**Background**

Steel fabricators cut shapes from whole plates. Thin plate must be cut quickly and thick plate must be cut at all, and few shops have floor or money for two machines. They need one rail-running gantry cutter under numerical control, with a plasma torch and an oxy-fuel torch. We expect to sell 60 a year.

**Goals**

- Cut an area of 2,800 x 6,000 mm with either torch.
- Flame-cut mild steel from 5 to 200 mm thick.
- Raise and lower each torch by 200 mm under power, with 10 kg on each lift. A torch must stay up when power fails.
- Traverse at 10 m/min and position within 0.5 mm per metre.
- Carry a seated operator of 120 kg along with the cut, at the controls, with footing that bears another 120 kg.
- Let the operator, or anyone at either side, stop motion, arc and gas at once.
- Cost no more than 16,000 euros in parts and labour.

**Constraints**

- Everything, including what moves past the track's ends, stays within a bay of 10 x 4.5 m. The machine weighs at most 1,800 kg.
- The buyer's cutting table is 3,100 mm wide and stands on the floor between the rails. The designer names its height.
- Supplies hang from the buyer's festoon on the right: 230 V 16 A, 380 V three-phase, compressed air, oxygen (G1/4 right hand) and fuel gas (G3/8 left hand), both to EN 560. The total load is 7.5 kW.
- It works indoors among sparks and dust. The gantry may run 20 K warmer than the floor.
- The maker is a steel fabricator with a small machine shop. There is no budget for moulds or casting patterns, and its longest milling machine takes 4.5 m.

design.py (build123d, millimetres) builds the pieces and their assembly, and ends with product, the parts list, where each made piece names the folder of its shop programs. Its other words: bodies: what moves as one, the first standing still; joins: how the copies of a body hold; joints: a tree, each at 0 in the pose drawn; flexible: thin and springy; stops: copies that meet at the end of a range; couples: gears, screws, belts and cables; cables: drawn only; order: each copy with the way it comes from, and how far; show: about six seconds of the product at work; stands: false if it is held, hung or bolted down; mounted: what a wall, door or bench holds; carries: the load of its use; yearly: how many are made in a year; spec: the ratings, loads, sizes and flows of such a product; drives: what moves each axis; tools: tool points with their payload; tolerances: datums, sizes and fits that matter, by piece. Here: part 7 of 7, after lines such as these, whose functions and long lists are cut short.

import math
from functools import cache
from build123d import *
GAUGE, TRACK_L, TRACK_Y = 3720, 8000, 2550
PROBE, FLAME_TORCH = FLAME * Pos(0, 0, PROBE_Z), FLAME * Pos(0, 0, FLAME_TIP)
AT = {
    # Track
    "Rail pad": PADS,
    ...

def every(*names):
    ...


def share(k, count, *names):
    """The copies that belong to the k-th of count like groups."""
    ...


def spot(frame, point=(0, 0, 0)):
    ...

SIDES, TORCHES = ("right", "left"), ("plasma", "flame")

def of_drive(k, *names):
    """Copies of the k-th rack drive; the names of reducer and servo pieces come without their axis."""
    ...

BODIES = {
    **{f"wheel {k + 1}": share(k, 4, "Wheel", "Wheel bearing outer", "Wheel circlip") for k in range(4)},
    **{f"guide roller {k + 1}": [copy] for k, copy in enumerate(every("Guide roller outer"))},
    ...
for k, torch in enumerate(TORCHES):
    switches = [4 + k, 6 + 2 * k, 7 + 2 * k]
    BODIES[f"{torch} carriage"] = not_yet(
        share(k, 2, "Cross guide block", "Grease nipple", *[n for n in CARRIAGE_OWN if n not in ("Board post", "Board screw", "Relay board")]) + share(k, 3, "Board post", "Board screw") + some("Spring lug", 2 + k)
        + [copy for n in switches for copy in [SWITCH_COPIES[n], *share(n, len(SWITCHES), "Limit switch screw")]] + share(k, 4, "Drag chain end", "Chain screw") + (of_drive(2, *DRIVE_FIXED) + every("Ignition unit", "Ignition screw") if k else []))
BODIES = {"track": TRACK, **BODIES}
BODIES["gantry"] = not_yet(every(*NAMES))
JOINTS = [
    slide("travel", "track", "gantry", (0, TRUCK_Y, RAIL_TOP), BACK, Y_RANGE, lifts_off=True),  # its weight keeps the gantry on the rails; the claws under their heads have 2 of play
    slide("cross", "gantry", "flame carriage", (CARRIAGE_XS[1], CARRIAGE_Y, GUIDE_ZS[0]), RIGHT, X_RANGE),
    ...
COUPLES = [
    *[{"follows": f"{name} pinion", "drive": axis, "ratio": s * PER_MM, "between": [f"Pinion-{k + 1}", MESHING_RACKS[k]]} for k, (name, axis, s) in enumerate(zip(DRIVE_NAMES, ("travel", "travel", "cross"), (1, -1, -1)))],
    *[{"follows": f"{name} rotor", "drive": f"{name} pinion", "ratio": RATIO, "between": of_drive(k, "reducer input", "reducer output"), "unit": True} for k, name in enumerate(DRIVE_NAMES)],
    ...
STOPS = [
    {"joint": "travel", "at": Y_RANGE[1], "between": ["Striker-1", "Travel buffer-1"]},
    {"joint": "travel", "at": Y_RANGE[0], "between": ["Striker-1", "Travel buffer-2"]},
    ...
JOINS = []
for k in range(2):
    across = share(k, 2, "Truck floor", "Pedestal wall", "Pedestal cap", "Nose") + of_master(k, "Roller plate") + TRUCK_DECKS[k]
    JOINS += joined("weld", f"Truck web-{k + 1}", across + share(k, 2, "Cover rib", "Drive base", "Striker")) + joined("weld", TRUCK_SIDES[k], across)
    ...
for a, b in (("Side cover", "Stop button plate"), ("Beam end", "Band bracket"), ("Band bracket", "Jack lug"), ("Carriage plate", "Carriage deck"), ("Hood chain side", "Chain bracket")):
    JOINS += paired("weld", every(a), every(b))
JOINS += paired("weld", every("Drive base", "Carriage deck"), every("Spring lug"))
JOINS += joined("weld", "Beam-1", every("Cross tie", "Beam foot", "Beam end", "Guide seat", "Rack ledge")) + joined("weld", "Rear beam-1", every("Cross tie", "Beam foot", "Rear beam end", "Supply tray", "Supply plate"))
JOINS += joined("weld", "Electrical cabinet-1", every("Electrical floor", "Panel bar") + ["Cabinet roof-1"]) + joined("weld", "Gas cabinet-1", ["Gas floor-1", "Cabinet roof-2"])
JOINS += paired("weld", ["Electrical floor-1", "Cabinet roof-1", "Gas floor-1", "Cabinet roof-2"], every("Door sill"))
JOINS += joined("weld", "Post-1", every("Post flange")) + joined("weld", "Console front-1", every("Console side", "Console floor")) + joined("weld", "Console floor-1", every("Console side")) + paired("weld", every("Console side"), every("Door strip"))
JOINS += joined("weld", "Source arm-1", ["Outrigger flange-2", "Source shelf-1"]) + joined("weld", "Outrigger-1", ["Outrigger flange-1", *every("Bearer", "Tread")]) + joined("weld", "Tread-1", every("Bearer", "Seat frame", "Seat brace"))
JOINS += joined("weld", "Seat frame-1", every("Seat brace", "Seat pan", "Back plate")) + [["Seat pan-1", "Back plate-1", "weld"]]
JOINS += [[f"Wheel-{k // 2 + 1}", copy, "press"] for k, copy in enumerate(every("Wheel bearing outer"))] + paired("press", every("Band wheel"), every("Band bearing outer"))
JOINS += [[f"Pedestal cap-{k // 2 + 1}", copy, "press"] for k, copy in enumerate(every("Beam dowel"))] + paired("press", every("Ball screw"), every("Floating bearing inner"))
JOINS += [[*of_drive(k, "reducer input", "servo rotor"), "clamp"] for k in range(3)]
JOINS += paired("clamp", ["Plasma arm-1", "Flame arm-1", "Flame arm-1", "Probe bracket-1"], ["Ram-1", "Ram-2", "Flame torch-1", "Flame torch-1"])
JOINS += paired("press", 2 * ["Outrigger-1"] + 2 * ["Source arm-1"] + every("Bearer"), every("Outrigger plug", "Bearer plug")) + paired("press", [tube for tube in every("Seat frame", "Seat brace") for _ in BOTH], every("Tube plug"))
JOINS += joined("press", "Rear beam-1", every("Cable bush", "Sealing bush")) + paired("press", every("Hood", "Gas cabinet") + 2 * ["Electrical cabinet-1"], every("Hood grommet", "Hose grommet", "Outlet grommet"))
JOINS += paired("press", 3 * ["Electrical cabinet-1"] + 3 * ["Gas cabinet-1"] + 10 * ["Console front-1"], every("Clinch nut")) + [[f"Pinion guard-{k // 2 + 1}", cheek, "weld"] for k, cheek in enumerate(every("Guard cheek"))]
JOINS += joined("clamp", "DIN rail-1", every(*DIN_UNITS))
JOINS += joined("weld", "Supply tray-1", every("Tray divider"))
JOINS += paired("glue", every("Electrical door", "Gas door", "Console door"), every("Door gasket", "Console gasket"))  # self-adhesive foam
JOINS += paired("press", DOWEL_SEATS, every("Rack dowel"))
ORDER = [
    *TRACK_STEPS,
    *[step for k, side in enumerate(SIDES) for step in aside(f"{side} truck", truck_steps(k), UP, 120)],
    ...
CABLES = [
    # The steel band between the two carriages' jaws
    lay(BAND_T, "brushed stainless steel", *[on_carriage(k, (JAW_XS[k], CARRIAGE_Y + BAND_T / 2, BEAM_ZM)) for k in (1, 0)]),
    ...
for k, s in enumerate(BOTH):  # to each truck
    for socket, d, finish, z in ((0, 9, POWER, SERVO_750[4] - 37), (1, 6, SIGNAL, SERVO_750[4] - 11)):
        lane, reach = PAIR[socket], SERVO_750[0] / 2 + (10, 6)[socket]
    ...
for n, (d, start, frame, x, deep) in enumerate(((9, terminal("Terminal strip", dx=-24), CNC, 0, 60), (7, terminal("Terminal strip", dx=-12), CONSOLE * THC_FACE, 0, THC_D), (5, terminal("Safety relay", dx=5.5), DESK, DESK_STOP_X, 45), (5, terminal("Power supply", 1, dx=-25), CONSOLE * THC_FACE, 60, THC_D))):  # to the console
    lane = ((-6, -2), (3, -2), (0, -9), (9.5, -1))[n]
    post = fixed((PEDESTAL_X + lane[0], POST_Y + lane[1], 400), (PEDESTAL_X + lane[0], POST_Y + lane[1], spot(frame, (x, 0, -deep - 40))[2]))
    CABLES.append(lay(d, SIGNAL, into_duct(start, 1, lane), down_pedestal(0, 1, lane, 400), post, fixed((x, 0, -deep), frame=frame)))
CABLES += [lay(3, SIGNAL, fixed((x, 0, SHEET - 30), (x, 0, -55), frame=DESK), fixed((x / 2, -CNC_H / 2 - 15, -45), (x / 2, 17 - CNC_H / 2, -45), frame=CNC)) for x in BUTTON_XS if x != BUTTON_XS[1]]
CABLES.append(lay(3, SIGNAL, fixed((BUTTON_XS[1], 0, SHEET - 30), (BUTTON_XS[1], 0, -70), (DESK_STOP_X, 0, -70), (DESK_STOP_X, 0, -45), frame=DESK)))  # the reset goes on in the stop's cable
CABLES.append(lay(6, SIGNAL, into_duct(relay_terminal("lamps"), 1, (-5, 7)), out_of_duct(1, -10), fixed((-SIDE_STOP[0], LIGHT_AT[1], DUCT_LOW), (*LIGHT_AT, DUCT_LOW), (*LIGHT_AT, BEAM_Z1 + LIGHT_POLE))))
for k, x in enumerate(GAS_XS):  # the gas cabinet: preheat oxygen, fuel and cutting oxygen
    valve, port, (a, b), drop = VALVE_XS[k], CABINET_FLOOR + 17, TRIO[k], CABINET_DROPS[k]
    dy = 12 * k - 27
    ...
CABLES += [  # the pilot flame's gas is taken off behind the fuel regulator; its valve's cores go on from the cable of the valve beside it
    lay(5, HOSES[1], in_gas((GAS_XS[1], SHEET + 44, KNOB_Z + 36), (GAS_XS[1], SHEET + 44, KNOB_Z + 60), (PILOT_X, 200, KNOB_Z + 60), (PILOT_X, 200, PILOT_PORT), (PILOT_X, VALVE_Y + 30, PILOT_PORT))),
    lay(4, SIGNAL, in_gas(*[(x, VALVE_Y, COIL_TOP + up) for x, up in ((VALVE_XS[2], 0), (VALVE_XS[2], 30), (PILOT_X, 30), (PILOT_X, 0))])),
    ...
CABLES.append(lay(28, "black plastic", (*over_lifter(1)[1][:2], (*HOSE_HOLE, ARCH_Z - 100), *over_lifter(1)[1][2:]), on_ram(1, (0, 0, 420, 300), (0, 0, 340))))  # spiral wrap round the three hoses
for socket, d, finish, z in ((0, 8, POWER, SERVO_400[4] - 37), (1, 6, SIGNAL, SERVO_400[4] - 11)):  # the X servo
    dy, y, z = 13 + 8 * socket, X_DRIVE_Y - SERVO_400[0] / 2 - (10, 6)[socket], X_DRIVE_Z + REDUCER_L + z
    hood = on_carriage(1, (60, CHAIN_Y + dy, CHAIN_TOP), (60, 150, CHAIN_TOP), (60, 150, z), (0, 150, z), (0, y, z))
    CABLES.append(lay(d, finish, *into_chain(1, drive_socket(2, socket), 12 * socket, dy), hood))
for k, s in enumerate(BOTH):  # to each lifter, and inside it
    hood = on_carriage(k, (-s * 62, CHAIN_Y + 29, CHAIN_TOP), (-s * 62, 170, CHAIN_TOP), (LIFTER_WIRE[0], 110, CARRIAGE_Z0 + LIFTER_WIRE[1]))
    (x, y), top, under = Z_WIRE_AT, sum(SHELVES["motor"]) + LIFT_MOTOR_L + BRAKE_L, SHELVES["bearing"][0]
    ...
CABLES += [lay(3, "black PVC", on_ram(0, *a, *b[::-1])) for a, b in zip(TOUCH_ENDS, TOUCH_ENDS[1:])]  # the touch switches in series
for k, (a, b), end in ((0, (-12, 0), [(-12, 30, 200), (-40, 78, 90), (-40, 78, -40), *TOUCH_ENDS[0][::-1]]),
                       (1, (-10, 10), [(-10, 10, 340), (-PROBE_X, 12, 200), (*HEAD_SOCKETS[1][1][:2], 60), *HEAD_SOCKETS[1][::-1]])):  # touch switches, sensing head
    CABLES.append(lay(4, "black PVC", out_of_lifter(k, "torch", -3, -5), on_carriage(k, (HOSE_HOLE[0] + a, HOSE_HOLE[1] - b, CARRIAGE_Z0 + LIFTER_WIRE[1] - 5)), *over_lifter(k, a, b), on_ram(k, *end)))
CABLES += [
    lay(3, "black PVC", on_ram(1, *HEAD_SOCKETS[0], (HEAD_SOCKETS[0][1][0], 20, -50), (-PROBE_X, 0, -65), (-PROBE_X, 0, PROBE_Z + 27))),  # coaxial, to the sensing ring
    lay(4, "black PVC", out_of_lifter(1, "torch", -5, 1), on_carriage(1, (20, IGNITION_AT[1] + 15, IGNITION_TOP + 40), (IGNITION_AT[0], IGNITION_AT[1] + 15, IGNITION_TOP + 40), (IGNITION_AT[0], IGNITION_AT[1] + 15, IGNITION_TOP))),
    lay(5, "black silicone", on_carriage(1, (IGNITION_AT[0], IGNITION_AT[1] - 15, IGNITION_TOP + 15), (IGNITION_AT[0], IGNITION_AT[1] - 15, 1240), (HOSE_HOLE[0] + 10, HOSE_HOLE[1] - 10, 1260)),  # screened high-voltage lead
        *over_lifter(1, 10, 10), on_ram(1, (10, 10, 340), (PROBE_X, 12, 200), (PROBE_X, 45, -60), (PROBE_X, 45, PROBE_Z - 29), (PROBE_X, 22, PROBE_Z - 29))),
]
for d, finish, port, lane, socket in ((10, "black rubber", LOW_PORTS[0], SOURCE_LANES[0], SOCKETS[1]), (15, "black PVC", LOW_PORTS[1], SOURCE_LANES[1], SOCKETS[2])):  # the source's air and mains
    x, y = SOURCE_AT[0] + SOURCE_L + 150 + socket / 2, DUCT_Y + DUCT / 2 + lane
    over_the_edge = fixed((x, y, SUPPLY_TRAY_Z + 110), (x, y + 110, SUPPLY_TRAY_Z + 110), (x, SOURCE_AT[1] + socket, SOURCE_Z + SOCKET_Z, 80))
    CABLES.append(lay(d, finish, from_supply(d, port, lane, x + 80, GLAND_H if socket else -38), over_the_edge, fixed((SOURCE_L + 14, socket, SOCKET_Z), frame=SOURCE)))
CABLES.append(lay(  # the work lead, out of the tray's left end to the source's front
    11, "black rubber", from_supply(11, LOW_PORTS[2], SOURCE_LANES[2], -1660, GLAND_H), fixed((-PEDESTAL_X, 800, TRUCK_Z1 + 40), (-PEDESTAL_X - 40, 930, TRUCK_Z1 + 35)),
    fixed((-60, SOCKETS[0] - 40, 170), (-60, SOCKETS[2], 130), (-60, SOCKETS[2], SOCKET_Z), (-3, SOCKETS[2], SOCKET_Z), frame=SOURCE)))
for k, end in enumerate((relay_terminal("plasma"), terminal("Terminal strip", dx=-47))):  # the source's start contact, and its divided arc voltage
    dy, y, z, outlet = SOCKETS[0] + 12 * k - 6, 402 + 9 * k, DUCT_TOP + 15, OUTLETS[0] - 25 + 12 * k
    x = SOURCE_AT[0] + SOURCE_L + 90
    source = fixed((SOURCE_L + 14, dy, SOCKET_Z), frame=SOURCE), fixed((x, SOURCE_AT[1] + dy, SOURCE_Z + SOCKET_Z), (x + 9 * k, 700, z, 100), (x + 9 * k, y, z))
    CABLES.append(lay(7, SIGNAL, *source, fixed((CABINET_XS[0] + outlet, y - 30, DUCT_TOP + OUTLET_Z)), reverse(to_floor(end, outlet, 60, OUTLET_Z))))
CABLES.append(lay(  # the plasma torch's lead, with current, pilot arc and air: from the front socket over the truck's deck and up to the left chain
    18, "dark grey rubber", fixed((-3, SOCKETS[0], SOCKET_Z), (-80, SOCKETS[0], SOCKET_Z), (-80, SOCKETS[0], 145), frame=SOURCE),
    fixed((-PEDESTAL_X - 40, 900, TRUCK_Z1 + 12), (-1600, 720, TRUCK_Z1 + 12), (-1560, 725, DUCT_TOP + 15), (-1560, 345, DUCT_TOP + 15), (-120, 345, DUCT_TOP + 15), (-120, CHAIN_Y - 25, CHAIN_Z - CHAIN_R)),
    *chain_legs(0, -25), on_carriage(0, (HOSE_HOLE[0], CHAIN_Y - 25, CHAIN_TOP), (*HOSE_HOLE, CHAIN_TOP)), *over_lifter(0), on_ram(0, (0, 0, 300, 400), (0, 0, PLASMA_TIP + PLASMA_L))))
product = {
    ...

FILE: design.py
    "bodies": BODIES,
    "joins": JOINS,
    "joints": JOINTS,
    "stops": STOPS,
    "couples": COUPLES,
    "drives": [
        # 2.4 N m x 30 x 0.94 on a pinion of 24 mm radius gives 2.8 kN a side, and 1.27 N m gives 1.5 kN; the drives' torque limit holds the peak to 91 N m, for the sake of the reducers' shafts
        *[{"joint": "travel", "by": of_drive(k, "servo stator", "servo rotor"), "rated": 2800, "peak": 3800, "speed": 167, "brake": False} for k in range(2)],
        {"joint": "cross", "by": of_drive(2, "servo stator", "servo rotor"), "rated": 1490, "peak": 3800, "speed": 167, "brake": False},
        # 0.8 N m on a lead of 4 mm, at 420 rpm. Lifting takes 0.6 A; the Lifter board bears the 2.1 A of this rating only for seconds, until its bridge's thermal cut-out trips
        *[{"joint": f"{torch} lift", "by": share(k, 2, "Lift motor", "Lift motor shaft"), "rated": 1100, "peak": 1400, "speed": 28, "brake": True} for k, torch in enumerate(TORCHES)],
    ],
    "tools": [{"on": "Plasma nozzle-1", "at": spot(AT["Plasma nozzle"][0]), "payload_kg": 10}, {"on": "Flame nozzle-1", "at": spot(FLAME_TORCH), "payload_kg": 10}],
    "tolerances": {"together": [["Pedestal cap", "Beam foot"]]},  # the dowel holes are reamed through both once the beam stands square
    "cables": CABLES,
    "order": ORDER,
    "show": [
        {"move": {"travel": 500, "cross": 500}, "seconds": 1},
        {"move": {"plasma lift": -160}, "seconds": 0.6},
        {"move": {"cross": 1900}, "seconds": 1.1, "steady": True},
        {"move": {"travel": 3200}, "seconds": 1.4, "steady": True},
        {"move": {"plasma lift": 0, "flame lift": -100}, "seconds": 0.6},
        {"move": {"cross": 300}, "seconds": 1.1, "steady": True},
        {"move": {"travel": 500}, "seconds": 1.4, "steady": True},
        {"move": {"flame lift": 0, "travel": 0, "cross": 0}, "seconds": 0.8},
    ],
    "carries": [{"on": ["Seat cushion-1"], "newtons": 1200}, {"on": ["Tread-1"], "newtons": 1200}],
    "stands": False,
    "mounted": every("Rail pad"),
    "spec": {"size": [None, TRACK_L + 40, None], "grams": 1500000, "volts": 230, "watts": 7500},
}
